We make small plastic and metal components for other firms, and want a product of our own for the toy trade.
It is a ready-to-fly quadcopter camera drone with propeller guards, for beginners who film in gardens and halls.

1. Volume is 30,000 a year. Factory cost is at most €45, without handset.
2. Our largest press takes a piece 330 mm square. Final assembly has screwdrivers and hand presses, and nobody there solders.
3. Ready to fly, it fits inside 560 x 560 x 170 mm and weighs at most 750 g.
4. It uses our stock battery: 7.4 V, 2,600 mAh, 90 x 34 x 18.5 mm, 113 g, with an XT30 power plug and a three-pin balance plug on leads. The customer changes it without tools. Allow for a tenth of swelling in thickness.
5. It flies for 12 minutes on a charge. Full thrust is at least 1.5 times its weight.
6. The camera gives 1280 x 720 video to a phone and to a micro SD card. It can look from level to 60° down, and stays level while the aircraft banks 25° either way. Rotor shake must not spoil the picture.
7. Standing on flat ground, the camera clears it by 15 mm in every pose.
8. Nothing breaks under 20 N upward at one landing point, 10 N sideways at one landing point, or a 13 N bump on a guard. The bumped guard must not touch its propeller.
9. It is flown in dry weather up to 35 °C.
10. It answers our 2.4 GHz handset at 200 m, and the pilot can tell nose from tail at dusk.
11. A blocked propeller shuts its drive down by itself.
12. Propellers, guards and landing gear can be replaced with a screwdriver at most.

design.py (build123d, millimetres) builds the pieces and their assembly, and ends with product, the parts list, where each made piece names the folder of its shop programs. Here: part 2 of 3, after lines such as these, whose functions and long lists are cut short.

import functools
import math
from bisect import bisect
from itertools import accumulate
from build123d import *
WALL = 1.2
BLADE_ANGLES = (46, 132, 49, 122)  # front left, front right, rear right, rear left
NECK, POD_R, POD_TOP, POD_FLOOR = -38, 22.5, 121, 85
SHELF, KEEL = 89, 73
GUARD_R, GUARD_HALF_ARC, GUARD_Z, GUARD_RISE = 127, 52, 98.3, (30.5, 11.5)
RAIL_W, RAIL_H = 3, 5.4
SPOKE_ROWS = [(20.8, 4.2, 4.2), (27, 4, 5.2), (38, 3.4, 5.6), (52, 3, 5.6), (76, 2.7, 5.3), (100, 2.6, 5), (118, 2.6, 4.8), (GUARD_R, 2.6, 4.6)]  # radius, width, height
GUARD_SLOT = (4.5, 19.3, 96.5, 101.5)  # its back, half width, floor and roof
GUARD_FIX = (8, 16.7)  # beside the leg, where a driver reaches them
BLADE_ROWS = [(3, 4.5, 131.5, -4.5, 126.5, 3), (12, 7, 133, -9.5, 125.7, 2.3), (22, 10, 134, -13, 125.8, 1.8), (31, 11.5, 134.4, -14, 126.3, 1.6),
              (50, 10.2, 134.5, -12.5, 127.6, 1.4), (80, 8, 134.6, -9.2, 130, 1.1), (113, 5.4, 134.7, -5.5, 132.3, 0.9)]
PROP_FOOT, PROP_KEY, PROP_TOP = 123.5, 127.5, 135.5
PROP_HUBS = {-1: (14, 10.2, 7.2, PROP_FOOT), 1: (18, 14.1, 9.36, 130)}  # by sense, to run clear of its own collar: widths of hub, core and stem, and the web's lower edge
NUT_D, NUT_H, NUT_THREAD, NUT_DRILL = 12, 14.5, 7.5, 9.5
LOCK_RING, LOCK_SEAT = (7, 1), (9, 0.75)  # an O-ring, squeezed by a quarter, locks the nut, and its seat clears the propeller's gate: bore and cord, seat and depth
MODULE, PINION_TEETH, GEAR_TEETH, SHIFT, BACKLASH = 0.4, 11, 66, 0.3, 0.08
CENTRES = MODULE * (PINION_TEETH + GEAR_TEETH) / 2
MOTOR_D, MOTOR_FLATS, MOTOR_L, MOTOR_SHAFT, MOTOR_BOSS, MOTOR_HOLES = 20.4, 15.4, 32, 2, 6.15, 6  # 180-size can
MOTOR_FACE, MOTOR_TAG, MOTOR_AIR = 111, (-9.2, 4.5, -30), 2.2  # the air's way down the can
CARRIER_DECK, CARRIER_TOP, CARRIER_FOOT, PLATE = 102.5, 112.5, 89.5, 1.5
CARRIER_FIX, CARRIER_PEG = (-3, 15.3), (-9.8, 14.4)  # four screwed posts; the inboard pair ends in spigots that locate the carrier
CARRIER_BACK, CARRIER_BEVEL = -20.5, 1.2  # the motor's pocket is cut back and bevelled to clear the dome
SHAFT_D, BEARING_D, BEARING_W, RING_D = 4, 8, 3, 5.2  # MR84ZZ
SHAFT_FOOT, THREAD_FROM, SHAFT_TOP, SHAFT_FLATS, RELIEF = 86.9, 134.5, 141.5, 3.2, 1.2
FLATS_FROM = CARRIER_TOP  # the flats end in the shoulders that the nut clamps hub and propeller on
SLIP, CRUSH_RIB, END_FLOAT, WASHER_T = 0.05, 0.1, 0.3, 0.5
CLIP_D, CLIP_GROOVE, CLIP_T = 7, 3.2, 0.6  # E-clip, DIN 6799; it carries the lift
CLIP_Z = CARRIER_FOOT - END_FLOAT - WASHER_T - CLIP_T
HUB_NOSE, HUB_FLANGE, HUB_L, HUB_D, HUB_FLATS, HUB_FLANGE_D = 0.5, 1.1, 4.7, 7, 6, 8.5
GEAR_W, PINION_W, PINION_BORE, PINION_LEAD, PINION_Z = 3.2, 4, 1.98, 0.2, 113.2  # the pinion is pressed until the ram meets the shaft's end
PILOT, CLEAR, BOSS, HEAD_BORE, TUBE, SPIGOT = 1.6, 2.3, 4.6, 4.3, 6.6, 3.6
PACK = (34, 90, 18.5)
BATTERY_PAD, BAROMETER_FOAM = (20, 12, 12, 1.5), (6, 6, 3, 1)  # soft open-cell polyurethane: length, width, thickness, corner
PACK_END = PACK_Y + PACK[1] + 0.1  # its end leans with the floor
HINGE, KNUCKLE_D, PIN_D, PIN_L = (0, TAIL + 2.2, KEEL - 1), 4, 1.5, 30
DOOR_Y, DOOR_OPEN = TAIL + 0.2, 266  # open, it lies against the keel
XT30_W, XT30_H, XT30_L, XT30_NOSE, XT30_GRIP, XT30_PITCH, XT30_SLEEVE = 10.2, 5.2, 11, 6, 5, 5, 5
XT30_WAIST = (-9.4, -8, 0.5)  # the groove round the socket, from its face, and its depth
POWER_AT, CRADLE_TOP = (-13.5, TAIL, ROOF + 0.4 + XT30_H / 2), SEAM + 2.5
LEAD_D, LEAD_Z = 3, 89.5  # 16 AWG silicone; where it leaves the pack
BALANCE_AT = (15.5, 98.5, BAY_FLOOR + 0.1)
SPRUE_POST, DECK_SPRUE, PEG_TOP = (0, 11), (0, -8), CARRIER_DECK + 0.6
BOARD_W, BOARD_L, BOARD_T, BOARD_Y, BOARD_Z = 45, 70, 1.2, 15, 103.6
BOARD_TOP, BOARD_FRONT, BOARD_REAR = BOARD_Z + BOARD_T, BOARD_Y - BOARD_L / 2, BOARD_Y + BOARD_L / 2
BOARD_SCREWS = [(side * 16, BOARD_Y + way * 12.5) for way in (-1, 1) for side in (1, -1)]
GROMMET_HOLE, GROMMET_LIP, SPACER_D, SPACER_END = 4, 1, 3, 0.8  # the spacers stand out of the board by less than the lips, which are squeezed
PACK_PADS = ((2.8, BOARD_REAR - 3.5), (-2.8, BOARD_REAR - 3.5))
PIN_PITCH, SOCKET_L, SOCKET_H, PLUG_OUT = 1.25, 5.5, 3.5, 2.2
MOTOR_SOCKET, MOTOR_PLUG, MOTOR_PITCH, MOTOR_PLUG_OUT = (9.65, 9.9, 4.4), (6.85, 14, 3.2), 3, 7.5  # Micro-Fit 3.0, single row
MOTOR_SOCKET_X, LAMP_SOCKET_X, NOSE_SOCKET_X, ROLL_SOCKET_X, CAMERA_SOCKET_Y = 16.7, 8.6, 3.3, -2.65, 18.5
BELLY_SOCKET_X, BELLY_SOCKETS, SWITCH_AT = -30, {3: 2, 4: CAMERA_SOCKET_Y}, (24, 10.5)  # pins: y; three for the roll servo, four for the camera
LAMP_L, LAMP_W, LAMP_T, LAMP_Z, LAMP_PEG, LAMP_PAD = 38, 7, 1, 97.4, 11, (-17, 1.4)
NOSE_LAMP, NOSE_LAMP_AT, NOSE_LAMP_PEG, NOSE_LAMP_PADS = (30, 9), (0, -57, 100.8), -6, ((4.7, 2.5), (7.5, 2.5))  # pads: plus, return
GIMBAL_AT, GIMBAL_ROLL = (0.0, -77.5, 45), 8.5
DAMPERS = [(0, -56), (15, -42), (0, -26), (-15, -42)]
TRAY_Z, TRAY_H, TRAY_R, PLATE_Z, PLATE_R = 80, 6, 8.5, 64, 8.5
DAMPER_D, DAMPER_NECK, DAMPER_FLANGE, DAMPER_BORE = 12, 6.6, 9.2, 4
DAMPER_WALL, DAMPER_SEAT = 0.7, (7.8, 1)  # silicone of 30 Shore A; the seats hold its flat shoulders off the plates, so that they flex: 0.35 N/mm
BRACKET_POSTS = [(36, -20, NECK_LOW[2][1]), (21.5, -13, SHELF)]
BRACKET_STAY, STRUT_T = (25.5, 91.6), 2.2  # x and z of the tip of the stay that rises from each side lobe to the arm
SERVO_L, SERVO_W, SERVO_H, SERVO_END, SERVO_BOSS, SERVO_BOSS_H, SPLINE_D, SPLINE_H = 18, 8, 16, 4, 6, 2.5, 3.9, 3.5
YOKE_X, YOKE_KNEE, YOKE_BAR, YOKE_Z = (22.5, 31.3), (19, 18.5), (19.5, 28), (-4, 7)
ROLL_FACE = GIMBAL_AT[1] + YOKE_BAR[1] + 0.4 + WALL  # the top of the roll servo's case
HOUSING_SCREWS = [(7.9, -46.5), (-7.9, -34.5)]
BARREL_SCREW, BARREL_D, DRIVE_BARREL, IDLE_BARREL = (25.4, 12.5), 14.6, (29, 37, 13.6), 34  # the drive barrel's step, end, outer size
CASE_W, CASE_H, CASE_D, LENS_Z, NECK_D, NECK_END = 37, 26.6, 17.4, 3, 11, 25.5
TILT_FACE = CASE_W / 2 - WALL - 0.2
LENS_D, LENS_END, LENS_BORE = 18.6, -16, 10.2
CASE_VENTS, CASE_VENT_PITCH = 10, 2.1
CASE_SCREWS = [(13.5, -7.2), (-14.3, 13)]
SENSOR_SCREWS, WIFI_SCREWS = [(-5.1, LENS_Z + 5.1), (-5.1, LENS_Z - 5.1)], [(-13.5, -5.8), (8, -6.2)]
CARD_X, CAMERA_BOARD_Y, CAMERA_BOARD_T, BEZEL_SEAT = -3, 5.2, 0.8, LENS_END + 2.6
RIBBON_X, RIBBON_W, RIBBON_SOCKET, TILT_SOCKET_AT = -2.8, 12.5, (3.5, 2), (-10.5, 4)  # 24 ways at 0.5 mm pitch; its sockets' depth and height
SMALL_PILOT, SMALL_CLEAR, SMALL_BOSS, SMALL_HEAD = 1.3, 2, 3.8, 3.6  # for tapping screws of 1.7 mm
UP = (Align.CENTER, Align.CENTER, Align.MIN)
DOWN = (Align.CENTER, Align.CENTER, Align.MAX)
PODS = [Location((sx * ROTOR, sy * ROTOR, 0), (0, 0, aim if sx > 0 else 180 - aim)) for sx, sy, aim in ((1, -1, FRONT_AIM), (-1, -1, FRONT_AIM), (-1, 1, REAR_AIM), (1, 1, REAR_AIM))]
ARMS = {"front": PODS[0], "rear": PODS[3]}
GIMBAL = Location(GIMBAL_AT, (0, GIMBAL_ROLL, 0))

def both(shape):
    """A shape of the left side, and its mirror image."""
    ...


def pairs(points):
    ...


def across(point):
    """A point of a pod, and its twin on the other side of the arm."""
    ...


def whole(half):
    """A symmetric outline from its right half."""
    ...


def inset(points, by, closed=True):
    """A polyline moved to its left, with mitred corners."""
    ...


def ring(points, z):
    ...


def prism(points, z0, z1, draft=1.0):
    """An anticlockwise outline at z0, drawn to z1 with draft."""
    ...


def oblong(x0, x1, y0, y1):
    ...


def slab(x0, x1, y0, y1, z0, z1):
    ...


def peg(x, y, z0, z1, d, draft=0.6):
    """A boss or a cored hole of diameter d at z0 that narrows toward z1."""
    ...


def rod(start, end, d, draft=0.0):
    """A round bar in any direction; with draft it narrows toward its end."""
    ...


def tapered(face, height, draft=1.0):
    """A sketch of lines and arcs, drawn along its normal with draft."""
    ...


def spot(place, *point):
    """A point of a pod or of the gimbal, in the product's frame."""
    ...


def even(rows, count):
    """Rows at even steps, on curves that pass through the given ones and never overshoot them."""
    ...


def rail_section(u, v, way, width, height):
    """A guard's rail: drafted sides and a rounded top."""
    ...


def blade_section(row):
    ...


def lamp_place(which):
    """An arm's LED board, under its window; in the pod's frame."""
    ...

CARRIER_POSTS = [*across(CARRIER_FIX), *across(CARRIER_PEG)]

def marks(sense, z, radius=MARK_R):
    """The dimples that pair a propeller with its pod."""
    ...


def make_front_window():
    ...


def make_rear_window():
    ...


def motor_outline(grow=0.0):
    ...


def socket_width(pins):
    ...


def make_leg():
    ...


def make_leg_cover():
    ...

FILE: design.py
def make_guard():
    arc, (back, half, floor, roof) = math.radians(GUARD_HALF_ARC), GUARD_SLOT
    with BuildPart() as guard:
        with BuildSketch(Plane.XY.offset(floor)) as root:  # the root slides into the pod
            Circle(POD_R - 0.1)
            with Locations((back + 0.3 + 15, 0)):
                Rectangle(30, 2 * half - 0.4, mode=Mode.INTERSECT)
            Circle(7.5, mode=Mode.SUBTRACT)
        extrude(amount=roof - floor, taper=1)
        with BuildSketch(Plane.XY.offset(floor + 1.8)):  # cored out
            Circle(POD_R - 2.6)
            Circle(9.3, mode=Mode.SUBTRACT)
            with Locations((back + 2 + 15, 0)):
                Rectangle(30, 2 * GUARD_FIX[1] - 5.6, mode=Mode.INTERSECT)
        extrude(amount=5, taper=-1, mode=Mode.SUBTRACT)
        add([peg(u, v, roof, floor, CLEAR + 0.1) for u, v in across(GUARD_FIX)], mode=Mode.SUBTRACT)
        for t in (-arc, 0, arc):
            add(Solid.make_loft([rail_section(r * math.cos(t), r * math.sin(t), t + math.pi / 2, w, h) for r, w, h in SPOKE_ROWS]))
        turns = [(arc + 0.6 * RAIL_W / GUARD_R) * k / 6 for k in range(-6, 7)]
        add(Solid.make_loft([rail_section(GUARD_R * math.cos(t), GUARD_R * math.sin(t), t, RAIL_W, RAIL_H) for t in turns]))
        add(Solid.make_loft([rail_section(r, 0, math.pi / 2, w, 4) for r, w in ((GUARD_R - 9, 2), (GUARD_R - 5, 3.6), (GUARD_R - 2.5, 6), (GUARD_R - 0.6, 10))]))  # blend of the middle spoke
        for side in (1, -1):  # blends inside the corners
            rows = [(r, side * (arc - (w - 2) / 2 / r), w) for r, w in ((GUARD_R - 8, 2), (GUARD_R - 5, 2.8), (GUARD_R - 2.5, 4), (GUARD_R - 0.6, 6))]
            add(Solid.make_loft([rail_section(r * math.cos(t), r * math.sin(t), t + math.pi / 2, w, 4) for r, t, w in rows]))
    return guard.part


def flatted(d, flats):
    with BuildSketch() as outline:
        Circle(d / 2)
        Rectangle(d + 1, flats, mode=Mode.INTERSECT)
    return outline.sketch.face()


@functools.cache
def propeller_form(sense):
    """Anticlockwise blades on the hub for either sense, without its marks."""
    hub, core, stem, web = PROP_HUBS[sense]
    blade = Solid.make_loft([blade_section(row) for row in even(BLADE_ROWS, 14)])
    foot, key = CARRIER_TOP + HUB_L, PROP_KEY
    with BuildPart() as propeller:
        with BuildSketch(Plane.XZ):
            r = hub / 2
            Polygon((0, PROP_FOOT), (r - 1, PROP_FOOT), (r - 0.1, PROP_FOOT + 1.8), (r, (PROP_FOOT + PROP_TOP) / 2), (r - 0.1, PROP_TOP - 0.6), (r - 0.7, PROP_TOP), (0, PROP_TOP), align=None)
        revolve(axis=Axis.Z)
        add([blade, Rot(0, 0, 180) * blade])
        add(peg(0, 0, PROP_FOOT, PROP_TOP - 2, core).cut(prism(oblong(-9, 9, -0.65, 0.65), PROP_TOP, web, 0.6)), mode=Mode.SUBTRACT)  # cored out
        add(peg(0, 0, PROP_TOP - 1, foot, stem))  # the stem
        add(peg(0, 0, foot, key, SHAFT_D + 0.4), mode=Mode.SUBTRACT)
        add(tapered(Pos(0, 0, key) * flatted(SHAFT_D + 0.2, SHAFT_FLATS + 0.2), PROP_TOP - key, 0.5), mode=Mode.SUBTRACT)
    return propeller.part


def make_propeller_ccw():
    with BuildPart() as propeller:
        add(propeller_form(1))
        add(marks(1, PROP_TOP), mode=Mode.SUBTRACT)
    return propeller.part


def make_propeller_cw():
    with BuildPart() as propeller:
        add(mirror(propeller_form(-1), Plane.XZ, mode=Mode.PRIVATE))
        add(marks(-1, PROP_TOP), mode=Mode.SUBTRACT)
    return propeller.part


NUT_SKIRT, NUT_TIP = 2, 1.5  # straight foot, radius of the point
NUT_ARC = ((NUT_H - NUT_SKIRT - NUT_TIP) ** 2 + (NUT_D / 2) ** 2 - NUT_TIP ** 2) / (NUT_D - 2 * NUT_TIP)  # the ogive touches both
NUT_BLEND = (NUT_D / 2 - NUT_ARC + (NUT_ARC - NUT_D / 2) * NUT_ARC / (NUT_ARC - NUT_TIP), NUT_SKIRT + (NUT_H - NUT_SKIRT - NUT_TIP) * NUT_ARC / (NUT_ARC - NUT_TIP))


def make_cone_nut():
    with BuildPart() as nut:
        with BuildSketch(Plane.XZ):
            with BuildLine():
                foot = Polyline((0, NUT_H), (0, 0), (NUT_D / 2 - 0.3, 0), (NUT_D / 2, 0.3), (NUT_D / 2, NUT_SKIRT))
                TangentArc(foot @ 1, NUT_BLEND, tangent=(0, 1))
                TangentArc((0, NUT_H), NUT_BLEND, tangent=(1, 0))
            make_face()
        revolve(axis=Axis.Z)
        Cylinder(1.5, NUT_THREAD, align=UP, mode=Mode.SUBTRACT)  # M3
        Cylinder(1.25, NUT_DRILL, align=UP, mode=Mode.SUBTRACT)
        with Locations((0, 0, NUT_DRILL)):
            Cone(1.25, 0, 0.75, align=UP, mode=Mode.SUBTRACT)
        Cylinder(LOCK_SEAT[0] / 2, LOCK_SEAT[1], align=UP, mode=Mode.SUBTRACT)
        with Locations((0, 0, LOCK_SEAT[1])):
            Cone(1.8, 1.5, 0.3, align=UP, mode=Mode.SUBTRACT)
    return nut.part


def make_drive_carrier():
    motor, deck = Pos(-CENTRES, 0, CARRIER_DECK), CARRIER_DECK + PLATE
    with BuildPart() as carrier:
        with BuildSketch(Plane.XY.offset(CARRIER_DECK)) as outline:
            Polygon(*[(u, side * v) for side in (1, -1) for u, v in ((-21.5, 11.5), (-12.5, 17), (-1, 18.3), (1, 14), (1, 6))[::-side]], align=None)
            fillet(outline.vertices().filter_by(lambda p: abs(p.Y) > 13), 2)
        extrude(amount=PLATE)
        add(tapered(motor * motor_outline(1.6), CARRIER_TOP - CARRIER_DECK))  # motor pocket
        chamfer(carrier.edges().group_by(Axis.Z)[-1].filter_by(lambda edge: abs(edge.center().Y) > MOTOR_HOLES), CARRIER_BEVEL)
        add([peg(0, 0, CARRIER_DECK, z, 11.2, 1) for z in (CARRIER_TOP, CARRIER_FOOT)])  # bearing tube
        add(prism(oblong(-7.1, -4, -4, 4), CARRIER_DECK, CARRIER_TOP))
        add(prism(oblong(-0.65, 0.65, -13, 13), CARRIER_DECK, deck + 4))  # ribs
        add([tapered(motor * motor_outline(0.35), MOTOR_FACE - CARRIER_DECK, 0.6), prism(oblong(-30, CARRIER_BACK, -20, 20), CARRIER_DECK - 1, CARRIER_TOP + 1, -1)], mode=Mode.SUBTRACT)
        add([peg(0, 0, CARRIER_DECK, z, 6.8, -1) for z in (CARRIER_TOP, CARRIER_FOOT)], mode=Mode.SUBTRACT)
        with BuildSketch(*(Plane.XY.offset(z) for z in (CARRIER_FOOT, CARRIER_TOP - BEARING_W))):  # bearing seats with crush ribs
            Circle((BEARING_D + CRUSH_RIB) / 2)
            with PolarLocations((BEARING_D - CRUSH_RIB) / 2 + 1, 6, 30):
                Circle(1, mode=Mode.SUBTRACT)
        extrude(amount=BEARING_W, mode=Mode.SUBTRACT)
        add([peg(0, 0, CARRIER_FOOT, CARRIER_FOOT + 0.4, BEARING_D + 0.4, 35), peg(0, 0, CARRIER_TOP, CARRIER_TOP - 0.4, BEARING_D + 0.4, 35)], mode=Mode.SUBTRACT)  # lead-ins
        with Locations((-CENTRES, 0, CARRIER_TOP)):  # the pilot bore takes the motor's boss, and fixes the gears' centres
            Hole((MOTOR_BOSS + SLIP) / 2, PLATE)
            with Locations(*across((0, MOTOR_HOLES))):
                Hole(1.1, PLATE)
        add(peg(-CENTRES, 0, MOTOR_FACE, MOTOR_FACE + 0.3, MOTOR_BOSS + SLIP + 0.6, 45), mode=Mode.SUBTRACT)
        add([peg(u, v, CARRIER_DECK, PEG_TOP, SPIGOT + 0.3, 8) for u, v in across(CARRIER_PEG)], mode=Mode.SUBTRACT)  # sockets for the posts' spigots
        with Locations(*[(u, v, deck) for u, v in CARRIER_POSTS]):
            Hole(CLEAR / 2, PLATE)
    return carrier.part


def gear_outline(teeth, shift, thinner):
    """Involute teeth of 20 degrees, the first on +X."""
    pitch, alpha = MODULE * teeth / 2, math.radians(20)
    base, root, tip = pitch * math.cos(alpha), pitch + MODULE * (shift - 1.25), pitch + MODULE * (shift + 1)
    involute = lambda a: math.tan(a) - a
    half = lambda r: (MODULE * (math.pi / 2 + 2 * shift * math.tan(alpha)) - thinner) / (2 * pitch) + involute(alpha) - involute(math.acos(min(base / r, 1)))
    at = lambda r, a: (r * math.cos(a), r * math.sin(a))
    radii = (root, (root + tip) / 2, tip)
    with BuildSketch() as outline:
        with BuildLine():
            for k in range(teeth):
                a, step = 2 * math.pi * k / teeth, 2 * math.pi / teeth
                ThreePointArc(*[at(r, a - half(r)) for r in radii])
                Line(at(tip, a - half(tip)), at(tip, a + half(tip)))
                ThreePointArc(*[at(r, a + half(r)) for r in radii[::-1]])
                Line(at(root, a + half(root)), at(root, a + step - half(root)))
        make_face()
    return outline.sketch


def make_main_gear():
    with BuildPart() as gear:
        extrude(gear_outline(GEAR_TEETH, -SHIFT, BACKLASH), GEAR_W)
        with BuildSketch(Plane.XY.offset(1.2)):  # web with six ribs
            Circle(11.4)
            Circle(HUB_D / 2 + 1.4, mode=Mode.SUBTRACT)
            with PolarLocations(0, 3):
                Rectangle(26, 1, mode=Mode.SUBTRACT)
        extrude(amount=GEAR_W, mode=Mode.SUBTRACT)
        extrude(flatted(HUB_D - 0.08, HUB_FLATS - 0.08), GEAR_W, mode=Mode.SUBTRACT)
    return gear.part


def make_pinion():
    with BuildPart() as pinion:
        extrude(gear_outline(PINION_TEETH, SHIFT, 0.02), PINION_W)
        Cylinder(PINION_BORE / 2, PINION_W, align=UP, mode=Mode.SUBTRACT)
        chamfer(pinion.edges().filter_by(GeomType.CIRCLE).filter_by(lambda edge: edge.is_closed), PINION_LEAD)
    return pinion.part


def make_gear_hub():
    with BuildPart() as hub:
        with BuildSketch(Plane.XZ):
            Polygon((0, 0), (RING_D / 2, 0), (RING_D / 2, HUB_NOSE), (HUB_FLANGE_D / 2, HUB_NOSE), (HUB_FLANGE_D / 2, HUB_FLANGE), (HUB_D / 2, HUB_FLANGE),
                    (HUB_D / 2, HUB_L - 0.3), (HUB_D / 2 - 0.3, HUB_L), (0, HUB_L), align=None)
        revolve(axis=Axis.Z)
        extrude(flatted(SHAFT_D + SLIP, SHAFT_FLATS + SLIP), HUB_L, mode=Mode.SUBTRACT)  # it slides on the shaft's flats
        with Locations(*[(0, side * (HUB_FLATS / 2 + 1), HUB_FLANGE) for side in (1, -1)]):
            Box(10, 2, HUB_L, align=UP, mode=Mode.SUBTRACT)
    return hub.part


def make_rotor_shaft():
    length, shoulder, flats = SHAFT_TOP - SHAFT_FOOT, THREAD_FROM - SHAFT_FOOT, FLATS_FROM - SHAFT_FOOT
    with BuildPart() as shaft:
        with BuildSketch(Plane.XZ):
            r = SHAFT_D / 2
            Polygon((0, 0), (r - 0.3, 0), (r, 0.3), (r, shoulder - 0.2), (r - 0.2, shoulder), (1.15, shoulder), (1.15, shoulder + RELIEF), (1.5, shoulder + RELIEF),
                    (1.5, length - 0.4), (1.1, length), (0, length), align=None)  # M3 end
        revolve(axis=Axis.Z)
        with Locations(*[(0, side * (SHAFT_FLATS / 2 + 1), flats) for side in (1, -1)]):
            Box(6, 2, shoulder - flats, align=UP, mode=Mode.SUBTRACT)
        add(Pos(0, 0, CLIP_Z - SHAFT_FOOT) * sleeve(CLIP_GROOVE, SHAFT_D + 1, CLIP_T + SLIP), mode=Mode.SUBTRACT)
    return shaft.part


def make_flight_board():
    with BuildPart() as board:
        with BuildSketch():
            RectangleRounded(BOARD_W, BOARD_L, 2)
            with Locations(*[(x, y - BOARD_Y) for x, y in BOARD_SCREWS]):
                Circle(GROMMET_HOLE / 2, mode=Mode.SUBTRACT)
        extrude(amount=BOARD_T)
    return board.part


def lamp_board(length, width, peg_x):
    with BuildPart() as board:
        with BuildSketch():
            RectangleRounded(length, width, 1)
            Circle(1.1, mode=Mode.SUBTRACT)
            with Locations((peg_x, 0)):
                Circle(1, mode=Mode.SUBTRACT)
        extrude(amount=LAMP_T)
    return board.part


def make_front_led_board():
    return lamp_board(LAMP_L, LAMP_W, LAMP_PEG)  # blue LEDs


def make_rear_led_board():
    return lamp_board(LAMP_L, LAMP_W, LAMP_PEG)  # red LEDs


def make_nose_led_board():
    return lamp_board(*NOSE_LAMP, NOSE_LAMP_PEG)


def foam_pad(length, width, thickness, corner):
    with BuildPart() as pad:
        with BuildSketch():
            RectangleRounded(length, width, corner)
        extrude(amount=thickness)
    return pad.part


def make_battery_pad():
    return foam_pad(*BATTERY_PAD)


def make_barometer_foam():
    return foam_pad(*BAROMETER_FOAM)


def diamond(radius, z):
    """Four lobes round the dampers, with a waist between them."""
    with BuildSketch(Plane.XY.offset(z)) as outline:
        Polygon(*inset(DAMPERS, 2 - radius), align=None)
        fillet(outline.vertices(), radius - 3)
        with Locations(*DAMPERS):
            Circle(radius)
        fillet(outline.vertices(), 4)
    return outline.sketch.face()


def tray(radius, z):
    with BuildPart() as dished:
        add(tapered(diamond(radius, z), TRAY_H))
        add(tapered(diamond(radius - WALL - 0.2, z + WALL), TRAY_H, -1), mode=Mode.SUBTRACT)
        add([rod((x, y, z), (x, y, z + 2), DAMPER_NECK) for x, y in DAMPERS], mode=Mode.SUBTRACT)
    return dished.part


def stay_levels():
    """The stay leans out from the left lobe's rim to the arm: z, x of its middle, half thickness and half width."""
    (x, z), rim = BRACKET_STAY, DAMPERS[1][0] + TRAY_R
    return [(TRAY_Z, rim - 0.4, 0.6, 1.6), (TRAY_Z + TRAY_H, rim - 0.2, 0.9, 1.5), (z, x, 1, 1.4)]


def bracket_stay():
    y = DAMPERS[1][1]
    return Solid.make_loft([ring(oblong(x - a, x + a, y - b, y + b), z) for z, x, a, b in stay_levels()], ruled=True)


def make_gimbal_bracket():
    root = Vector(DAMPERS[1][0] + TRAY_R - 1.6, DAMPERS[1][1] + 3.4)
    with BuildPart() as bracket:
        add([tray(TRAY_R, TRAY_Z), *both(bracket_stay())])
        for x, y, z in BRACKET_POSTS:  # struts to the posts that are screwed under the belly
            way = Vector(x, y) - root
            strut = Pos(root) * Rot(0, 0, math.degrees(math.atan2(way.Y, way.X))) * prism(oblong(0, way.length, -STRUT_T / 2, STRUT_T / 2), TRAY_Z, TRAY_Z + TRAY_H - 0.5)
            add([*both(strut), *both(peg(x, y, TRAY_Z, z, TUBE + 0.3))])
            add([*both(peg(x, y, TRAY_Z, z - 1.4, HEAD_BORE + 0.1)), *both(rod((x, y, TRAY_Z), (x, y, z), CLEAR))], mode=Mode.SUBTRACT)
    return bracket.part


def make_damper_plate():
    servo_top = GIMBAL_AT[2] + SERVO_L - SERVO_END
    with BuildPart() as plate:
        add(tray(PLATE_R, PLATE_Z))
        add([peg(x, y, PLATE_Z + 0.5, PLATE_Z + 5.5, SMALL_BOSS) for x, y in HOUSING_SCREWS])
        add([prism(oblong(-3.8, 3.8, y - 0.55, y + 0.55), PLATE_Z + 0.2, servo_top, 0.6) for y in (ROLL_FACE + 2, ROLL_FACE + SERVO_H - 5)])  # ribs that hold the servo down
        add([peg(x, y, PLATE_Z, PLATE_Z + 4.5, SMALL_PILOT) for x, y in HOUSING_SCREWS], mode=Mode.SUBTRACT)
    return plate.part


def damper_bore():
    free, lift = TRAY_Z - PLATE_Z - WALL, DAMPER_SEAT[1] + DAMPER_WALL
    with BuildPart() as bore:
        with BuildSketch(Plane.XZ) as outline:
            end = [(DAMPER_D / 2 - DAMPER_WALL, lift), (DAMPER_BORE / 2, lift), (DAMPER_BORE / 2, -WALL - 1.5), (0, -WALL - 1.5)]
            Polygon(*end, *[(r, free - z) for r, z in reversed(end)], align=None)
            fillet(outline.vertices().group_by(Axis.X)[-1], 1.3 - DAMPER_WALL)
        revolve(axis=Axis.Z)
    return bore.part


def make_damper():
    free, neck, flange, seat, lift = TRAY_Z - PLATE_Z - WALL, DAMPER_NECK / 2, DAMPER_FLANGE / 2, DAMPER_SEAT[0] / 2, DAMPER_SEAT[1]
    with BuildPart() as damper:
        with BuildSketch(Plane.XZ) as outline:
            end = [(DAMPER_D / 2, lift), (seat, lift), (seat, 0), (neck, 0), (neck, -WALL), (flange, -WALL), (flange, -WALL - 0.6), (neck, -WALL - 1.5), (0, -WALL - 1.5)]
            Polygon(*end, *[(r, free - z) for r, z in reversed(end)], align=None)
            fillet(outline.vertices().group_by(Axis.X)[-1], 1.3)
        revolve(axis=Axis.Z)
        add(damper_bore(), mode=Mode.SUBTRACT)
    return damper.part


def housing_slots():
    """The roll servo's boss comes down the front slot, and its lead leaves by the back one."""
    z = GIMBAL_AT[2]
    front = prism(oblong(-3.1, 3.1, ROLL_FACE - 3, ROLL_FACE + 0.3), z, PLATE_Z + 1, -0.6).fuse(rod((0, ROLL_FACE - 3, z), (0, ROLL_FACE + 0.3, z), 6.2))
    return [front, prism(oblong(-1.5, 1.5, ROLL_FACE + SERVO_H - 0.3, ROLL_FACE + SERVO_H + 4), z + 9, PLATE_Z + 1, -0.6)]


def housing_form(wall):
    half, floor = SERVO_W / 2 + 0.1 + wall, GIMBAL_AT[2] - SERVO_END - wall
    return prism(oblong(-half, half, ROLL_FACE - wall, ROLL_FACE + SERVO_H + 0.1 + wall), floor, PLATE_Z, -0.6)


def make_roll_housing():
    with BuildPart() as housing:
        add(housing_form(WALL))
        with BuildSketch(Plane.XY.offset(PLATE_Z - 1.3)):
            with Locations(*[(x - math.copysign(2, x), y) for x, y in HOUSING_SCREWS]):
                SlotCenterToCenter(4, 4.8)
            with Locations(*HOUSING_SCREWS):
                Circle(SMALL_CLEAR / 2, mode=Mode.SUBTRACT)
        extrude(amount=1.3)
        add([housing_form(0), *housing_slots()], mode=Mode.SUBTRACT)
    return housing.part


def spline(start, end, grow=0.0):
    """A servo's output: twelve teeth."""
    way = Vector(end) - Vector(start)
    star = [((r := SPLINE_D / 2 + grow - 0.22 * (k % 2)) * math.cos(k * math.pi / 12), r * math.sin(k * math.pi / 12)) for k in range(24)]
    return Plane(start, z_dir=way) * prism(star, 0, way.length, 0)


def yoke_form(wall=0.0):
    """A channel, open below, from barrel to barrel."""
    (inner, outer), front = YOKE_X, 4 - 2 * wall
    half = [(YOKE_KNEE[0] - 2.5, YOKE_BAR[0]), (inner, YOKE_KNEE[1] - 4.5), (inner, front), (outer, front), (outer, YOKE_KNEE[1]), (YOKE_KNEE[0], YOKE_BAR[1])]
    return prism(inset(whole(half), wall), YOKE_Z[0] - bool(wall), YOKE_Z[1] - wall)


def saddles():
    r = BARREL_D / 2
    return [rod((-40, 0, 0), (40, 0, 0), BARREL_D), prism(oblong(-40, 40, -r, r), 0, YOKE_Z[0] - 2, -1)]


ROLL_TIP = ROLL_FACE - GIMBAL_AT[1] - SERVO_BOSS_H - SPLINE_H  # the end of the roll servo's spline, in the yoke's frame


def yoke_sockets():
    """From the back: journal, spline and a pocket that cores out the hub; from the front: the screw."""
    behind = Plane.XZ.offset(-YOKE_BAR[1] - 1)
    back = rod((0, YOKE_BAR[1] + 3, 0), (0, ROLL_TIP + SPLINE_H - 0.1, 0), SERVO_BOSS + 0.3).fuse(spline((0, ROLL_TIP, 0), (0, YOKE_BAR[1], 0), 0.02))
    back = back.fuse(behind * prism(oblong(-3.2, 3.2, 4.2, YOKE_Z[1] - WALL + 0.1), 0, 8), behind * slab(-4, 4, -4, YOKE_Z[1], -2, 0))
    return back, rod((0, YOKE_BAR[0] - 3, 0), (0, ROLL_TIP - WALL, 0), SMALL_HEAD).fuse(rod((0, YOKE_BAR[0], 0), (0, ROLL_TIP, 0), SMALL_CLEAR))


def make_yoke():
    with BuildPart() as room:
        add(yoke_form(WALL))
        add(prism(oblong(-4.5, 4.5, 15, 30), YOKE_Z[1], 0), mode=Mode.SUBTRACT)
        add([peg(x, y, YOKE_Z[1], YOKE_Z[0] - 2, SMALL_BOSS + 0.4) for x, y in pairs([BARREL_SCREW])], mode=Mode.SUBTRACT)
    with BuildPart() as yoke:
        add(yoke_form())
        add(room.part, mode=Mode.SUBTRACT)
        add(rod((0, YOKE_BAR[0] + 0.1, 0), (0, YOKE_BAR[1] - 0.1, 0), 8.6))  # hub
        add([*saddles(), *yoke_sockets()], mode=Mode.SUBTRACT)
        add([peg(x, y, YOKE_Z[0], YOKE_Z[0] + 7, SMALL_PILOT) for x, y in pairs([BARREL_SCREW])], mode=Mode.SUBTRACT)
    return yoke.part


def barrel_lug(side):
    """The plate under the yoke's arm."""
    end = lambda x, t: Wire.make_polygon([(side * x, y, z) for y, z in oblong(3, 16 - 1.3 + t, YOKE_Z[0] - t, YOKE_Z[0])])
    return Solid.make_loft([end(YOKE_X[0], 1.4), end(DRIVE_BARREL[0], 1.3)], ruled=True)


def barrel_pin(side):
    return rod((side * BARREL_SCREW[0], BARREL_SCREW[1], YOKE_Z[0]), (side * BARREL_SCREW[0], BARREL_SCREW[1], -12), SMALL_CLEAR)


TILT_TIP = TILT_FACE + SERVO_BOSS_H + SPLINE_H


def make_drive_barrel():
    step, end, d = DRIVE_BARREL
    with BuildPart() as barrel:
        add([rod((YOKE_X[0], 0, 0), (step, 0, 0), BARREL_D, 0.6), rod((step, 0, 0), (end, 0, 0), d, 1)])
        chamfer(barrel.edges().sort_by(Axis.X)[-1], 0.5)
        add(barrel_lug(1))
        add(rod((YOKE_X[0], 0, 0), (end - WALL, 0, 0), NECK_D + 0.35, 0.6), mode=Mode.SUBTRACT)
        add(rod((end - 0.5, 0, 0), (TILT_TIP - SPLINE_H + 0.2, 0, 0), 6.5, 0.6))  # post that holds the servo's spline
        add([spline((TILT_TIP - SPLINE_H, 0, 0), (TILT_TIP, 0, 0), 0.02), rod((TILT_TIP, 0, 0), (end, 0, 0), SMALL_CLEAR),
             rod((end, 0, 0), (TILT_TIP + WALL, 0, 0), SMALL_HEAD + 0.3, 0.6), barrel_pin(1)], mode=Mode.SUBTRACT)
    return barrel.part


def lead_slot():
    """The camera's leads go from the idle barrel into the yoke."""
    return Plane.YZ.offset(1 - YOKE_X[0]) * prism(oblong(4, 9, -2.2, 2.2), 0, YOKE_X[0] - YOKE_X[1])

def make_idle_barrel():
    with BuildPart() as barrel:
        add(rod((-YOKE_X[0], 0, 0), (-IDLE_BARREL, 0, 0), BARREL_D, 1))
        chamfer(barrel.edges().sort_by(Axis.X)[0], 0.5)
        add(barrel_lug(-1))
        add([rod((-YOKE_X[0], 0, 0), (WALL - IDLE_BARREL, 0, 0), NECK_D + 0.35, 0.6), lead_slot(), barrel_pin(-1)], mode=Mode.SUBTRACT)
    return barrel.part


def case_form(side, wall=0.0):
    """The back (side 1) or the front half of the camera case, without its necks."""
    with BuildPart() as case:
        with BuildSketch(Plane((0, -side * bool(wall), LENS_Z), x_dir=(1, 0, 0), z_dir=(0, side, 0))):
            RectangleRounded(CASE_W - 2 * wall, CASE_H - 2 * wall, 1.8 - wall)
        extrude(amount=CASE_D / 2 - wall + bool(wall), taper=0.6)
        if not wall:
            fillet(case.faces().sort_by(Axis.Y)[-1 if side > 0 else 0].edges(), 0.8)
    return case.part


def case_half(side):
    """Walls, necks and the ribs that the tilt servo lies between."""
    with BuildPart() as half:
        add(case_form(side))
        add(rod((-NECK_END, 0, 0), (NECK_END, 0, 0), NECK_D).split(Plane.XZ, Keep.BOTTOM if side > 0 else Keep.TOP))
        add([case_form(side, WALL), rod((-NECK_END, 0, 0), (NECK_END, 0, 0), SERVO_BOSS + 0.1), *both(rod((CASE_W / 2, 0, 0), (NECK_END, 0, 0), NECK_D - 2 * WALL))], mode=Mode.SUBTRACT)
        wall_plane = Plane((0, side * (CASE_D / 2 - 0.6), 0), x_dir=(1, 0, 0), z_dir=(0, -side, 0))
        x, z = CASE_SCREWS[1]
        z0, z1 = sorted(side * z for z in (z - 2.6, CASE_H / 2 + LENS_Z - 0.6))
        add(wall_plane * prism(oblong(0.6 - CASE_W / 2, x, z0, z1), 0, CASE_D / 2 - 0.6))  # ties the corner's boss to the walls
        for x in (3, 13):
            z0, z1 = sorted(side * z for z in (10.6, CASE_H / 2 + LENS_Z - 0.6))
            add(wall_plane * prism(oblong(x - 0.55, x + 0.55, z0, z1), 0, CASE_D / 2 - 0.6 - SERVO_W / 2, 0.6))
    return half.part


def case_vents():
    top = CASE_H / 2 - WALL - 0.3
    slots = [oblong(x - 0.5, x + 0.5, LENS_Z + z0, LENS_Z + z1) for x in (CASE_VENT_PITCH * (k - (CASE_VENTS - 1) / 2) for k in range(CASE_VENTS)) for z0, z1 in ((top, top + 3), (-top - 3, -top))]
    return [Plane.XZ * prism(slot, CASE_D / 2 - 3, CASE_D / 2 + 0.5, -0.6) for slot in slots]


def make_camera_front():
    with BuildPart() as front:
        add(case_half(-1))
        add(rod((0, 0.6 - CASE_D / 2, LENS_Z), (0, LENS_END, LENS_Z), LENS_D + 0.2, 0.8))
        add([rod((0, WALL + 0.1 - CASE_D / 2, LENS_Z), (0, BEZEL_SEAT, LENS_Z), LENS_D - 2 * WALL - 0.4, 0.6), rod((0, BEZEL_SEAT, LENS_Z), (0, LENS_END, LENS_Z), LENS_D - 2 * WALL)], mode=Mode.SUBTRACT)
        for screws, foot, top, d in ((CASE_SCREWS, 0.6 - CASE_D / 2, 0, SMALL_BOSS + 0.8), (SENSOR_SCREWS, BEZEL_SEAT, -CAMERA_BOARD_Y, SMALL_BOSS),
                                     (WIFI_SCREWS, 0.6 - CASE_D / 2, CAMERA_BOARD_Y - CAMERA_BOARD_T, SMALL_BOSS)):  # bosses for the back and both boards
            add([rod((x, foot, z), (x, top, z), d, 0.6) for x, z in screws])
            add([rod((x, top, z), (x, top - 6, z), SMALL_PILOT, 0.6) for x, z in screws], mode=Mode.SUBTRACT)
        add(case_vents(), mode=Mode.SUBTRACT)
    return front.part


def card_slot():
    """For a micro SD card, 11 wide."""
    bottom = LENS_Z - CASE_H / 2
    return Plane.XZ * prism(oblong(CARD_X - 6, CARD_X + 6, bottom - 1, bottom + WALL + 1.5), -CAMERA_BOARD_Y, -CASE_D / 2 - 0.5, -0.6)


def make_camera_back():
    with BuildPart() as back:
        add(case_half(1))
        for x, z in CASE_SCREWS:
            add(rod((x, CASE_D / 2 - 0.9, z), (x, 0, z), SMALL_HEAD + 2, 0.6))
            add([rod((x, CASE_D / 2, z), (x, 1.3, z), SMALL_HEAD + 0.1, 0.6), rod((x, 0, z), (x, 2, z), SMALL_CLEAR)], mode=Mode.SUBTRACT)
        add(card_slot(), mode=Mode.SUBTRACT)
    return back.part


def make_lens_ring():
    with BuildPart() as bezel:
        with BuildSketch(Plane.XZ):
            r, seat = LENS_D / 2, LENS_D / 2 - WALL - 0.04
            Polygon((LENS_BORE / 2, 0), (seat - 1.1, 0), (seat - 1.1, -2.5), (seat - 0.3, -2.5), (seat, -2), (seat, 0), (r, 0), (r, 0.8), (r - 0.5, 1.3), (LENS_BORE / 2 + 0.5, 1.3), (LENS_BORE / 2, 0.8), align=None)
        revolve(axis=Axis.Z)
    return bezel.part


# Bought parts

def make_tapping_screw(d, length):
    with BuildPart() as screw:
        with BuildSketch(Plane.XZ):
            Polygon((0, -length), (0.1 * d, -length), (d / 2, 0.8 * d - length), (d / 2, 0), (0.95 * d, 0), (0.95 * d, 0.48 * d), (0.65 * d, 0.83 * d), (0, 0.83 * d), align=None)
        revolve(axis=Axis.Z)
        with Locations((0, 0, 0.83 * d)):
            for turn in (0, 90):
                Box(1.1 * d, 0.22 * d, 0.9 * d, rotation=(0, 0, turn), mode=Mode.SUBTRACT)
    return screw.part


def make_motor_screw():
    with BuildPart() as screw:
        with BuildSketch(Plane.XZ):
            Polygon((0, -4), (0.76, -4), (1, -3.76), (1, 0), (2, 0), (2, 0.72), (1.2, 1.6), (0, 1.6), align=None)
        revolve(axis=Axis.Z)
        with Locations((0, 0, 1.6)):
            for turn in (0, 90):
                Box(2.1, 0.45, 1.8, rotation=(0, 0, turn), mode=Mode.SUBTRACT)
    return screw.part


def make_hinge_pin():
    with BuildPart() as pin:
        Cylinder(PIN_D / 2, PIN_L, align=UP)
        chamfer(pin.edges().filter_by(GeomType.CIRCLE), 0.15)
    return pin.part


def sleeve(bore, outside, width):
    with BuildPart() as part:
        Cylinder(outside / 2, width, align=UP)
        Cylinder(bore / 2, width, align=UP, mode=Mode.SUBTRACT)
    return part.part


def make_bearing_outer():
    with BuildPart() as outer:
        add(sleeve(7, BEARING_D, BEARING_W))
        add(Pos(0, 0, 0.2) * sleeve(RING_D + 0.1, 7.2, BEARING_W - 0.4))  # balls between their shields
    return outer.part


def make_bearing_inner():
    return sleeve(SHAFT_D, RING_D, BEARING_W)


def make_thrust_washer():
    return sleeve(SHAFT_D + 0.1, 6, WASHER_T)


def make_shaft_clip():
    with BuildPart() as clip:
        add(sleeve(CLIP_GROOVE, CLIP_D, CLIP_T))
        Box(CLIP_D, 0.85 * CLIP_GROOVE, 3 * CLIP_T, align=(Align.MIN, Align.CENTER, Align.CENTER), mode=Mode.SUBTRACT)
    return clip.part


def make_lock_ring():
    bore, cord = LOCK_RING
    with BuildPart() as o_ring:
        Torus((bore + cord) / 2, cord / 2)
    return o_ring.part


def make_motor_can():
    with BuildPart() as motor:
        extrude(motor_outline(), -MOTOR_L + 4)
        fillet(motor.faces().sort_by(Axis.Z)[-1].edges(), 0.9)
        extrude(Pos(0, 0, 4 - MOTOR_L) * motor_outline(-0.3), -4)  # brush cap
        chamfer(motor.faces().sort_by(Axis.Z)[0].edges(), 1)
        Cylinder(MOTOR_BOSS / 2, 1.5, align=UP)
        with Locations((0, 0, -MOTOR_L)):
            Cylinder(2.5, 1.5, align=DOWN)  # rear bush
        Cylinder(MOTOR_SHAFT / 2 + 0.02, 2 * MOTOR_L - 2, mode=Mode.SUBTRACT)
        with Locations((0, 0, -14)):
            Cylinder(6.7, 20.4, mode=Mode.SUBTRACT)  # room for the armature
        with Locations((0, 0, -10), (0, 0, -22)):
            Box(6, MOTOR_D + 1, 2.5, mode=Mode.SUBTRACT)  # cooling slots
        with Locations(*across((0, MOTOR_HOLES))):
            Cylinder(1, 6.4, mode=Mode.SUBTRACT)
        with Locations(*[(u + 0.9, v, MOTOR_TAG[2]) for u, v in across(MOTOR_TAG[:2])]):
            Box(3, 2, 0.4)  # solder tags
    return motor.part


def make_motor_armature():
    with BuildPart() as armature:
        with Locations((0, 0, 1.5 - MOTOR_L)):
            Cylinder(MOTOR_SHAFT / 2, MOTOR_L - 1.5 + PINION_Z + PINION_W - MOTOR_FACE, align=UP)
        chamfer(armature.edges().group_by(Axis.Z)[-1], 0.2)
        with Locations((0, 0, -14)):
            Cylinder(6.4, 20)  # three wound poles
            with PolarLocations(5.5, 3):
                Box(4, 1.2, 20, mode=Mode.SUBTRACT)
    return armature.part


def make_motor_capacitor():
    with BuildPart() as capacitor:
        add(rod((-0.8, 0, 1.6), (0.8, 0, 1.6), 3.6))
        add(slab(-0.25, 0.25, -MOTOR_TAG[1] + 0.2, MOTOR_TAG[1] - 0.2, 0, 0.5))  # its two legs
    return capacitor.part


def make_servo_case():
    with BuildPart() as case:
        add(slab(SERVO_END - SERVO_L, SERVO_END, -SERVO_W / 2, SERVO_W / 2, -SERVO_H, 0))
        fillet(case.edges().filter_by(Axis.Z), 0.6)
        Cylinder(SERVO_BOSS / 2, SERVO_BOSS_H, align=UP)
        add(rod((0, 0, -2), (0, 0, SERVO_BOSS_H), SPLINE_D + 0.1), mode=Mode.SUBTRACT)
    return case.part


def make_servo_output():
    with BuildPart() as output:
        add([rod((0, 0, -2), (0, 0, SERVO_BOSS_H - 0.1), SPLINE_D), spline((0, 0, 0), (0, 0, SERVO_BOSS_H + SPLINE_H))])
        add(rod((0, 0, 1), (0, 0, SERVO_BOSS_H + SPLINE_H), SMALL_PILOT), mode=Mode.SUBTRACT)
    return output.part


def make_camera_module():
    length = -LENS_END - CAMERA_BOARD_Y
    with BuildPart() as module:  # it looks along Z
        add(slab(-9, 6, -7.3, 7.3, -CAMERA_BOARD_T, 0))
        add(slab(RIBBON_X, RIBBON_X + RIBBON_SOCKET[0], -RIBBON_W / 2 - 1, RIBBON_W / 2 + 1, -CAMERA_BOARD_T - RIBBON_SOCKET[1], -CAMERA_BOARD_T))  # the ribbon's socket
        Cylinder(LENS_BORE / 2 - 0.05, length + 0.3, align=UP)
        with Locations((0, 0, length + 0.3)):
            Hole(3, 1.8)
        with Locations(*[(x, z - LENS_Z) for x, z in SENSOR_SCREWS]):
            Hole(SMALL_CLEAR / 2, 1)
    return module.part


def make_camera_lens():
    with BuildPart() as lens:
        with BuildSketch(Plane.XZ):
            with BuildLine():
                Polyline((0, 1.6), (0, 0), (3, 0), (3, 0.8))
                TangentArc((0, 1.6), (3, 0.8), tangent=(1, 0))
            make_face()
        revolve(axis=Axis.Z)
    return lens.part


def make_wifi_board():
    with BuildPart() as board:
        add(slab(-16.5, 10, CAMERA_BOARD_Y - CAMERA_BOARD_T, CAMERA_BOARD_Y, -8.3, 10.3))
        add(slab(CARD_X - 7, CARD_X + 7, CAMERA_BOARD_Y, CAMERA_BOARD_Y + 1.8, -8.3, 6))  # micro SD holder
        face = CAMERA_BOARD_Y - CAMERA_BOARD_T
        add(slab(RIBBON_X, RIBBON_X + RIBBON_SOCKET[0], face - RIBBON_SOCKET[1], face, LENS_Z - RIBBON_W / 2 - 1, LENS_Z + RIBBON_W / 2 + 1))  # the ribbon's socket
        add([slab(CARD_X - 5.6, CARD_X + 5.6, CAMERA_BOARD_Y + 0.4, CAMERA_BOARD_Y + 1.4, -9, 5), *(rod((x, 0, z), (x, 7, z), SMALL_CLEAR) for x, z in WIFI_SCREWS)], mode=Mode.SUBTRACT)
    return board.part


def make_battery():
    with BuildPart() as pack:
        add(slab(-PACK[0] / 2, PACK[0] / 2, 0, PACK[1], 0, PACK[2]))
        fillet(pack.edges().filter_by(Axis.Y), 2.5)
    return pack.part


def xt30_body(y0, y1, less=0.0):
    """It lies flat along Y, with the socket's face at y = 0."""
    with BuildPart() as body:
        add(slab(less - XT30_W / 2, XT30_W / 2 - less, y0, y1, less - XT30_H / 2, XT30_H / 2 - less))
        chamfer(body.edges().filter_by(Axis.Y).group_by(Axis.X)[0], 1.5 - less / 2)  # the key
    return body.part


def xt30_sleeves(y, way):
    """The solder cups in their heat-shrink."""
    return [rod((x, y, 0), (x, y + way * XT30_SLEEVE, 0), LEAD_D + 0.6) for x in (-XT30_PITCH / 2, XT30_PITCH / 2)]


def make_power_socket():
    y0, y1, deep = XT30_WAIST
    with BuildPart() as socket:
        add([xt30_body(-XT30_L, y0), xt30_body(y0, y1, deep), xt30_body(y1, 0), *xt30_sleeves(-XT30_L, -1)])
        add(xt30_body(-XT30_NOSE, 0, 0.6), mode=Mode.SUBTRACT)
    return socket.part


def make_power_plug():
    with BuildPart() as plug:
        add([xt30_body(-XT30_NOSE, 0, 0.58), xt30_body(0, XT30_GRIP), *xt30_sleeves(XT30_GRIP, 1)])
    return plug.part


def make_balance_plug():
    with BuildPart() as plug:
        Box(4, 9.8, 7.5, align=UP)
        with GridLocations(0, 2.5, 1, 3):
            Box(1, 1, 6, mode=Mode.SUBTRACT)
    return plug.part


def motor_plug_body(y0, y1, tight=0.0):
    """Its bevelled lower edges key it."""
    width, _, height = MOTOR_PLUG
    with BuildPart() as body:
        add(slab(-width / 2 - tight, width / 2 + tight, y0, y1, (MOTOR_SOCKET[2] - height) / 2, (MOTOR_SOCKET[2] + height) / 2))
        chamfer(body.edges().filter_by(Axis.Y).group_by(Axis.Z)[0], 0.8)
    return body.part


def make_motor_socket():
    width, length, height = MOTOR_SOCKET
    with BuildPart() as socket:  # its mouth faces -Y
        add([slab(-width / 2, width / 2, 0, length, 0, height), slab(-0.7, 0.7, 0.5, 2.5, height, height + 1)])  # with the latch's ramp
        add(motor_plug_body(0, MOTOR_PLUG[1] - MOTOR_PLUG_OUT), mode=Mode.SUBTRACT)
    return socket.part


def make_motor_plug():
    top = MOTOR_SOCKET[2]
    with BuildPart() as plug:
        add(motor_plug_body(-MOTOR_PLUG_OUT, MOTOR_PLUG[1] - MOTOR_PLUG_OUT, 0.02))
        add([slab(-1.7, 1.7, -3, -1.8, top - 1, top + 1.5), slab(-1.7, 1.7, -6.5, 3.5, top + 1.1, top + 2.2)])
    return plug.part


def plug_body(pins, y0, y1, tight=0.0):
    half = socket_width(pins) / 2 - 0.5 + tight
    return slab(-half, half, y0, y1, 0.5, SOCKET_H - 0.8).fuse(slab(-0.4, 0.4, y0, y1, 1, SOCKET_H - 0.4))  # the rib keys it


def make_socket(pins):
    with BuildPart() as socket:  # 1.25 mm pitch; its mouth faces -Y
        add(slab(-socket_width(pins) / 2, socket_width(pins) / 2, 0, SOCKET_L, 0, SOCKET_H))
        add(plug_body(pins, 0, 3.2), mode=Mode.SUBTRACT)
    return socket.part


def make_plug(pins):
    with BuildPart() as plug:
        add(plug_body(pins, -PLUG_OUT, 3.2, 0.02))
        add(slab(-socket_width(pins) / 2, socket_width(pins) / 2, -PLUG_OUT, 0.8 - PLUG_OUT, 0.2, SOCKET_H))  # the flange that it is pulled by
    return plug.part


def make_board_grommet():
    with BuildPart() as grommet:
        add([Pos(0, 0, z) * sleeve(SPACER_D, d, h) for z, d, h in ((-GROMMET_LIP, 6, GROMMET_LIP), (0, GROMMET_HOLE, BOARD_T), (BOARD_T, 6, GROMMET_LIP))])
    return grommet.part


def make_board_spacer():
    return sleeve(2.1, SPACER_D, BOARD_T + 2 * SPACER_END)


def make_aerial():
    with BuildPart() as aerial:  # a quarter wave at 2.4 GHz
        with BuildLine(Plane.XZ) as path:
            FilletPolyline((0, 0), (0, 15), (17, 15), radius=3)
        with BuildSketch():
            Circle(0.5)
        sweep(path=path.line)
    return aerial.part


def make_switch_body():
    with BuildPart() as body:
        Box(8.2, 4, 4.5, align=UP)
        with Locations((0, 0, 0.8)):
            Box(8.6, 4.4, 3.7, align=UP)  # steel frame
        with Locations((0, 0, 4.5)):
            Box(4.2, 1.7, 2, mode=Mode.SUBTRACT)
        with Locations((-2, 0, -1.2), (0, 0, -1.2), (2, 0, -1.2)):
            Box(0.6, 0.4, 4)
    return body.part


def make_switch_lever():
    with BuildPart() as lever:
        with Locations((-1, 0, 3.55)):
            Box(2, 1.5, 4.95, align=UP)
    return lever.part


def facing(origin, z_dir, x_dir=None):
    return Plane(origin, x_dir=x_dir, z_dir=z_dir).location


def upward(x, y, z):
    """The place of a screw that is driven from below."""
    return facing((x, y, z), (0, 0, -1))


def lead(d, colour, points, start, end):
    """A cable through points (on the frame, or (body, point)), which leaves and arrives in the given directions."""
    bodies, at = zip(*[(p[0], Vector(p[1])) if isinstance(p[0], str) else ("frame", Vector(p)) for p in points])
    ways = [Vector(start), *((b - a).normalized() + (c - b).normalized() for a, b, c in zip(at, at[1:], at[2:])), Vector(end)]
    return {"d": d, "finish": f"{colour} rubber", "through": [[body, list(p), list(w.normalized())] for body, p, w in zip(bodies, at, ways)]}


def left_and_right(d, colours, points, start, end):
    flip = lambda p: (-p[0], p[1], p[2])
    return [lead(d, colours[0], points, start, end), lead(d, colours[1], [flip(p) for p in points], flip(start), flip(end))]


PLUG_Z = BOARD_TOP + 1.6  # where the wires leave a small plug on the board
WIRES = {3: ("black", "red", "white"), 4: ("red", "black", "white", "yellow")}  # red +5 V, black ground, white servo pulse, yellow shutter; a standard servo plug has plus in the middle
BALANCE_WIRES = ("black", "white", "red")  # minus, between the cells, plus


def pin(k, pins):
    return PIN_PITCH * (k - (pins - 1) / 2)


def arm_cables(which):
    """22 AWG to the motor on either side of the bosses, red from its +v tag, and 28 AWG to the LED board. All four motors are wired alike: the board's sockets set the sense."""
    pod, lamp, cables = ARMS[which], ARMS[which] * lamp_place(which), []
    way, edge = (-1, BOARD_FRONT) if which == "front" else (1, BOARD_REAR)
    for side in (-1, 1):
        tag, x, z = MOTOR_TAG[0] - CENTRES, MOTOR_SOCKET_X - way * side * MOTOR_PITCH / 2, BOARD_TOP + MOTOR_SOCKET[2] / 2
        run = [spot(pod, u, side * v, h) for u, v, h in ((tag, MOTOR_TAG[1], MOTOR_FACE + MOTOR_TAG[2] + 0.2), (tag - 0.3, 4.8, 89), (-30, 5.4, 95.8), (-43, 5.3, 96.3))]
        run += [spot(lamp, u, side * v, -2) for u, v in ((LAMP_PEG + 2, 3.8), (0, 3.25), (-8, 3.25), (-17, 3.8))]
        if which == "front":
            run += [(38, -34.5 + 1.4 * side, 101.5), (24, -35.5 + 1.4 * side, 106)]
        else:
            run += [spot(pod, -98, 9.5 + 4.8 * side, 98.8), spot(pod, -111, 10.5 + 2.6 * side, 104)]
        cables += left_and_right(1.6, ("red", "black")[::side], [*run, (x, edge + way * MOTOR_PLUG_OUT, z)], (0, 0, 1), (0, -way, 0))
        x, start = LAMP_SOCKET_X - way * side * PIN_PITCH / 2, spot(lamp, LAMP_PAD[0], side * LAMP_PAD[1], LAMP_T)
        if which == "front":
            run = [start, spot(pod, -111, 7.5 + side * 0.6, 103.5), spot(pod, -130, 4 + side * 0.6, 105.5), (24, -30.5 + side * 0.6, 102), (x + 3, -30, 102.5)]
        else:
            run = [start, spot(pod, -91, 11 + side * 0.6, 102), spot(pod, -98, 15.5 + side * 0.6, 103), (x + 9, 76, 104), (x, 61, PLUG_Z)]
        cables += left_and_right(0.9, ("red", "black")[::-side], [*run, (x, edge + way * PLUG_OUT, PLUG_Z)], tuple(Vector(run[1]) - Vector(start) + Vector(0, 0, 4)), (0, -way, 0))
    return cables


def body_cables():
    """16 AWG from the pack to its plug and from the socket to the board, the balance lead, the nose lights, the switch, and the leads of the belly's sockets."""
    cables, (px, py, pz), bend, side_x = [], POWER_AT, 3 * LEAD_D, BOARD_W / 2 + PLUG_OUT
    for k, (colour, side) in enumerate((("red", 1), ("black", -1))):
        near, x, pad, turn = px + side * LEAD_D / 2, px + side * XT30_PITCH / 2, PACK_PADS[k], py + 2 * bend
        loop = [(x, turn + bend * math.sin(a), pz - bend - bend * math.cos(a)) for a in (0, math.pi / 2, math.pi)]
        cables.append(lead(LEAD_D, colour, [(near, PACK_END, LEAD_Z), (near, DOOR_Y + 1, LEAD_Z), *loop, (x, py + XT30_GRIP + XT30_SLEEVE, pz)], (0, 1, 0), (0, -1, 0)))
        arch = [(x + 0.5, 81, pz + 0.4), (pad[0] - 3.5, 67, 107), (pad[0] - 0.4, pad[1] + bend, BOARD_TOP + bend)]
        cables.append(lead(LEAD_D, colour, [(x, py - XT30_L - XT30_SLEEVE, pz), *arch, (*pad, BOARD_TOP)], (0, -1, 0), (0, 0, -1)))
        x, (lx, ly) = NOSE_SOCKET_X + pin(k, 2), NOSE_LAMP_PADS[k]
        cables.append(lead(0.9, colour, [(lx, NOSE_LAMP_AT[1] + ly, NOSE_LAMP_AT[2]), (lx, -49, 97.6), (lx, -42, 98), (x, -30, PLUG_Z - 1), (x, BOARD_FRONT - PLUG_OUT, PLUG_Z)], (0, 0.4, -1), (0, 1, 0)))
        sx, sy = SWITCH_AT
        cables.append(lead(0.9, "red", [(sx, sy + 2 * k, SHELF + WALL + 7.7), (sx + 3.8, sy + 1.3 * k - 0.3, 103.5), (side_x, sy + pin(k, 2), PLUG_Z)], (0.5, 0, 1), (-1, 0, 0)))
    for k, colour in enumerate(BALANCE_WIRES):  # the balance lead is tucked in beside the door's stop
        x, y, floor = BALANCE_AT
        run = [(11, PACK_END, floor + 4 - 1.3 * k), (11, 100.5 + 1.3 * k, floor + 10), (12.5, 100 + 1.3 * k, floor + 17 + k), (x + 0.5, y - 2 + 1.7 * k, floor + 16 + k), (x, y + 2.5 * (k - 1), floor + 7.5)]
        cables.append(lead(1.2, colour, run, (0, 1, 0), (0, 0, -1)))
    for pins, y in BELLY_SOCKETS.items():
        for k, colour in enumerate(WIRES[pins]):
            step = pin(k, pins)
            if pins == 3:
                run, start = [(ROLL_SOCKET_X + step, BOARD_FRONT - PLUG_OUT, PLUG_Z), (ROLL_SOCKET_X - 3 + step, -26.5 - step / 2, 102), (-15, -19 - step, 99.5), (-25.5 - step, -7, 100)], (0, -1, 0)
            else:
                run, start = [(side_x, y + step, PLUG_Z), (side_x + 3, y + step, 103.4), (18, y + step, 100.4), (-24, y + step, 100.4)], (1, 0, 0)
            cables.append(lead(0.9, colour, [*run, (BELLY_SOCKET_X, y + step, SHELF + SOCKET_L)], start, (0, 0, -1)))
    return cables


def gimbal_cables():
    """The roll servo's lead; the camera's lead, by a slack loop into the yoke and through the idle pivot; inside the camera, the sensor's ribbon and the tilt servo's lead."""
    plug, face, cables = SHELF - PLUG_OUT, CAMERA_BOARD_Y - CAMERA_BOARD_T, []
    inside = lambda *points: [("camera", spot(GIMBAL, *p)) for p in points]
    for k, colour in enumerate(WIRES[3]):
        step, (x, z) = pin(k, 3), TILT_SOCKET_AT
        run = [(BELLY_SOCKET_X, BELLY_SOCKETS[3] + step, plug), (-26 + 0.6 * step, -6, 73), (-8 + 0.6 * step, -17, 60), (0.6 * step, ROLL_FACE + SERVO_H, 56)]
        cables.append(lead(0.7, "black", run, (0, 0, -1), (0, -1, 0)))
        run = inside((TILT_FACE - SERVO_H, 0.6 * step, 12), (-5, 0.6 + 0.6 * step, 12.5), (x + step, face - 1.6, z + PLUG_OUT))
        cables.append(lead(0.7, colour, run, heading(GIMBAL, -1, 0, 0), heading(GIMBAL, 0, 0, -1)))
    fold = face - RIBBON_SOCKET[1] + 0.4
    cables.append(lead(0.2, "brown", inside((RIBBON_X, -fold, LENS_Z), (RIBBON_X - fold - 1, 0, LENS_Z), (RIBBON_X, fold, LENS_Z)), heading(GIMBAL, -1, 0, 0), heading(GIMBAL, 1, 0, 0)))  # flat, 24 ways
    for k in range(4):  # 30 AWG, side by side
        step = 0.35 * pin(k, 4)
        loop = [(BELLY_SOCKET_X, BELLY_SOCKETS[4] + pin(k, 4), plug), (-29 + 1.4 * step, 6, 70), (-11 + 1.5 * step, -22, 44 + step), (-8.5 + 1.2 * step, -40, 33 + step)]
        yoke = [(u - step, v + step, z + step) for u, v, z in ((-8.5, 23, -6), (-12.5, 23.8, 1), (-19, 23.2, 2), (-26.3, 18, 1.5), (-28.8, 12, 0.5), (-28.3, 6, 0), (-23, 0, 0))]
        run = [*loop, *(("yoke", spot(GIMBAL, *p)) for p in yoke), *inside((-15, step, step - 2.4), (-9, face, -4 + 1.4 * step))]
        cables.append(lead(0.6, "black", run, (0, 0, -1), heading(GIMBAL, 0.5, 0.8, -0.3)))
    return cables


def copies(name, *numbers):
    return [f"{name}-{n}" for n in numbers]


def put(names, way, travel):
    return {"put": [names] if isinstance(names, str) else list(names), "from": list(way), "travel": travel}


def heading(place, *way):
    return tuple(Vector(spot(place, *way)) - place.position)


def drive_steps(n):
    """One rotor drive, built aside; the motor comes with its lead and plug. No press force passes a bearing's balls."""
    up, down = (0, 0, 1), (0, 0, -1)
    lower, upper = ([f"Bearing outer ring-{k}", f"Bearing inner ring-{k}"] for k in (2 * n - 1, 2 * n))
    return [{"group": f"shaft {n}", "steps": [{"put": [f"Rotor shaft-{n}"]}, put(upper, up, 35)]},  # the foot on the anvil; a sleeve presses the inner ring flush with the flats' shoulders
            {"group": f"gear {n}", "steps": [{"put": [f"Gear hub-{n}"]}, put(f"Main gear-{n}", up, 8)]},
            {"group": f"motor {n}", "steps": [{"put": [f"Motor can-{n}", f"Motor armature-{n}"]}, put(f"Pinion-{n}", up, 8), put(f"Motor capacitor-{n}", heading(PODS[n - 1], -1, 0, 0), 6)]},
            {"group": f"drive {n}", "steps": [
                {"put": [f"Drive carrier-{n}"]},
                put(f"@shaft {n}", up, 35),  # a sleeve presses on the outer ring
                put(lower, down, 8),  # a flat ram presses on both rings; the anvil backs the carrier's top and the shaft's end
                put(f"Thrust washer-{n}", down, 12), put(f"Shaft clip-{n}", heading(PODS[n - 1], 1, 0, 0), 8),
                put(f"@motor {n}", down, 30), put(copies("Motor screw", 2 * n - 1, 2 * n), up, 8), put(f"@gear {n}", up, 35)]}]


def leg_steps(n):
    inboard = heading(PODS[n - 1], -1, 0, 0)
    return [put(f"Guard-{n}", heading(PODS[n - 1], 1, 0, 0), 25), put(copies("Guard screw", 2 * n - 1, 2 * n), (0, 0, -1), 25),
            put(f"Leg-{n}", (0, 0, -1), 15), put(copies("Leg screw", 2 * n - 1, 2 * n), (0, 0, -1), 10),
            put(f"Leg cover-{n}", inboard, 35), put(copies("Cover screw", 2 * n - 1, 2 * n), inboard, 22)]


if __name__ == "__main__":
    leg, leg_cover, guard, nut = make_leg(), make_leg_cover(), make_guard(), make_cone_nut()
    propeller_cw, propeller_ccw, front_window, rear_window = make_propeller_cw(), make_propeller_ccw(), make_front_window(), make_rear_window()
    carrier, gear, pinion, hub, shaft, clip = make_drive_carrier(), make_main_gear(), make_pinion(), make_gear_hub(), make_rotor_shaft(), make_shaft_clip()
    can, armature, capacitor, washer = make_motor_can(), make_motor_armature(), make_motor_capacitor(), make_thrust_washer()
    outer_ring, inner_ring, grommet, damper = make_bearing_outer(), make_bearing_inner(), make_board_grommet(), make_damper()
    front_lamp, rear_lamp = make_front_led_board(), make_rear_led_board()
    servo_case, servo_output, motor_socket, motor_plug = make_servo_case(), make_servo_output(), make_motor_socket(), make_motor_plug()
    socket, plug = ({pins: make(pins) for pins in (2, 3, 4)} for make in (make_socket, make_plug))
    screw_6, screw_7, screw_12 = (make_tapping_screw(2, length) for length in (6, 7, 12))
    small_5, motor_screw, lock_ring, spacer = make_tapping_screw(1.7, 5), make_motor_screw(), make_lock_ring(), make_board_spacer()

    rotors = [Location(pod.position, (0, 0, angle)) for pod, angle in zip(PODS, BLADE_ANGLES)]
    meshed = [180 - (angle - pod.orientation.Z) * GEAR_TEETH / PINION_TEETH for pod, angle in zip(PODS, BLADE_ANGLES)]
    motors = [pod * Pos(-CENTRES, 0, MOTOR_FACE) for pod in PODS]
    bearings = [pod * Pos(0, 0, z) for pod in PODS for z in (CARRIER_FOOT, CARRIER_TOP - BEARING_W)]
    at_front, at_rear = (lambda x: Pos(x, BOARD_FRONT, BOARD_TOP)), (lambda x: Location((x, BOARD_REAR, BOARD_TOP), (0, 0, 180)))
    at_left = lambda y: Location((BOARD_W / 2, y, BOARD_TOP), (0, 0, 90))
    in_belly = lambda pins: facing((BELLY_SOCKET_X + SOCKET_H / 2, BELLY_SOCKETS[pins], SHELF), (-1, 0, 0), (0, -1, 0))
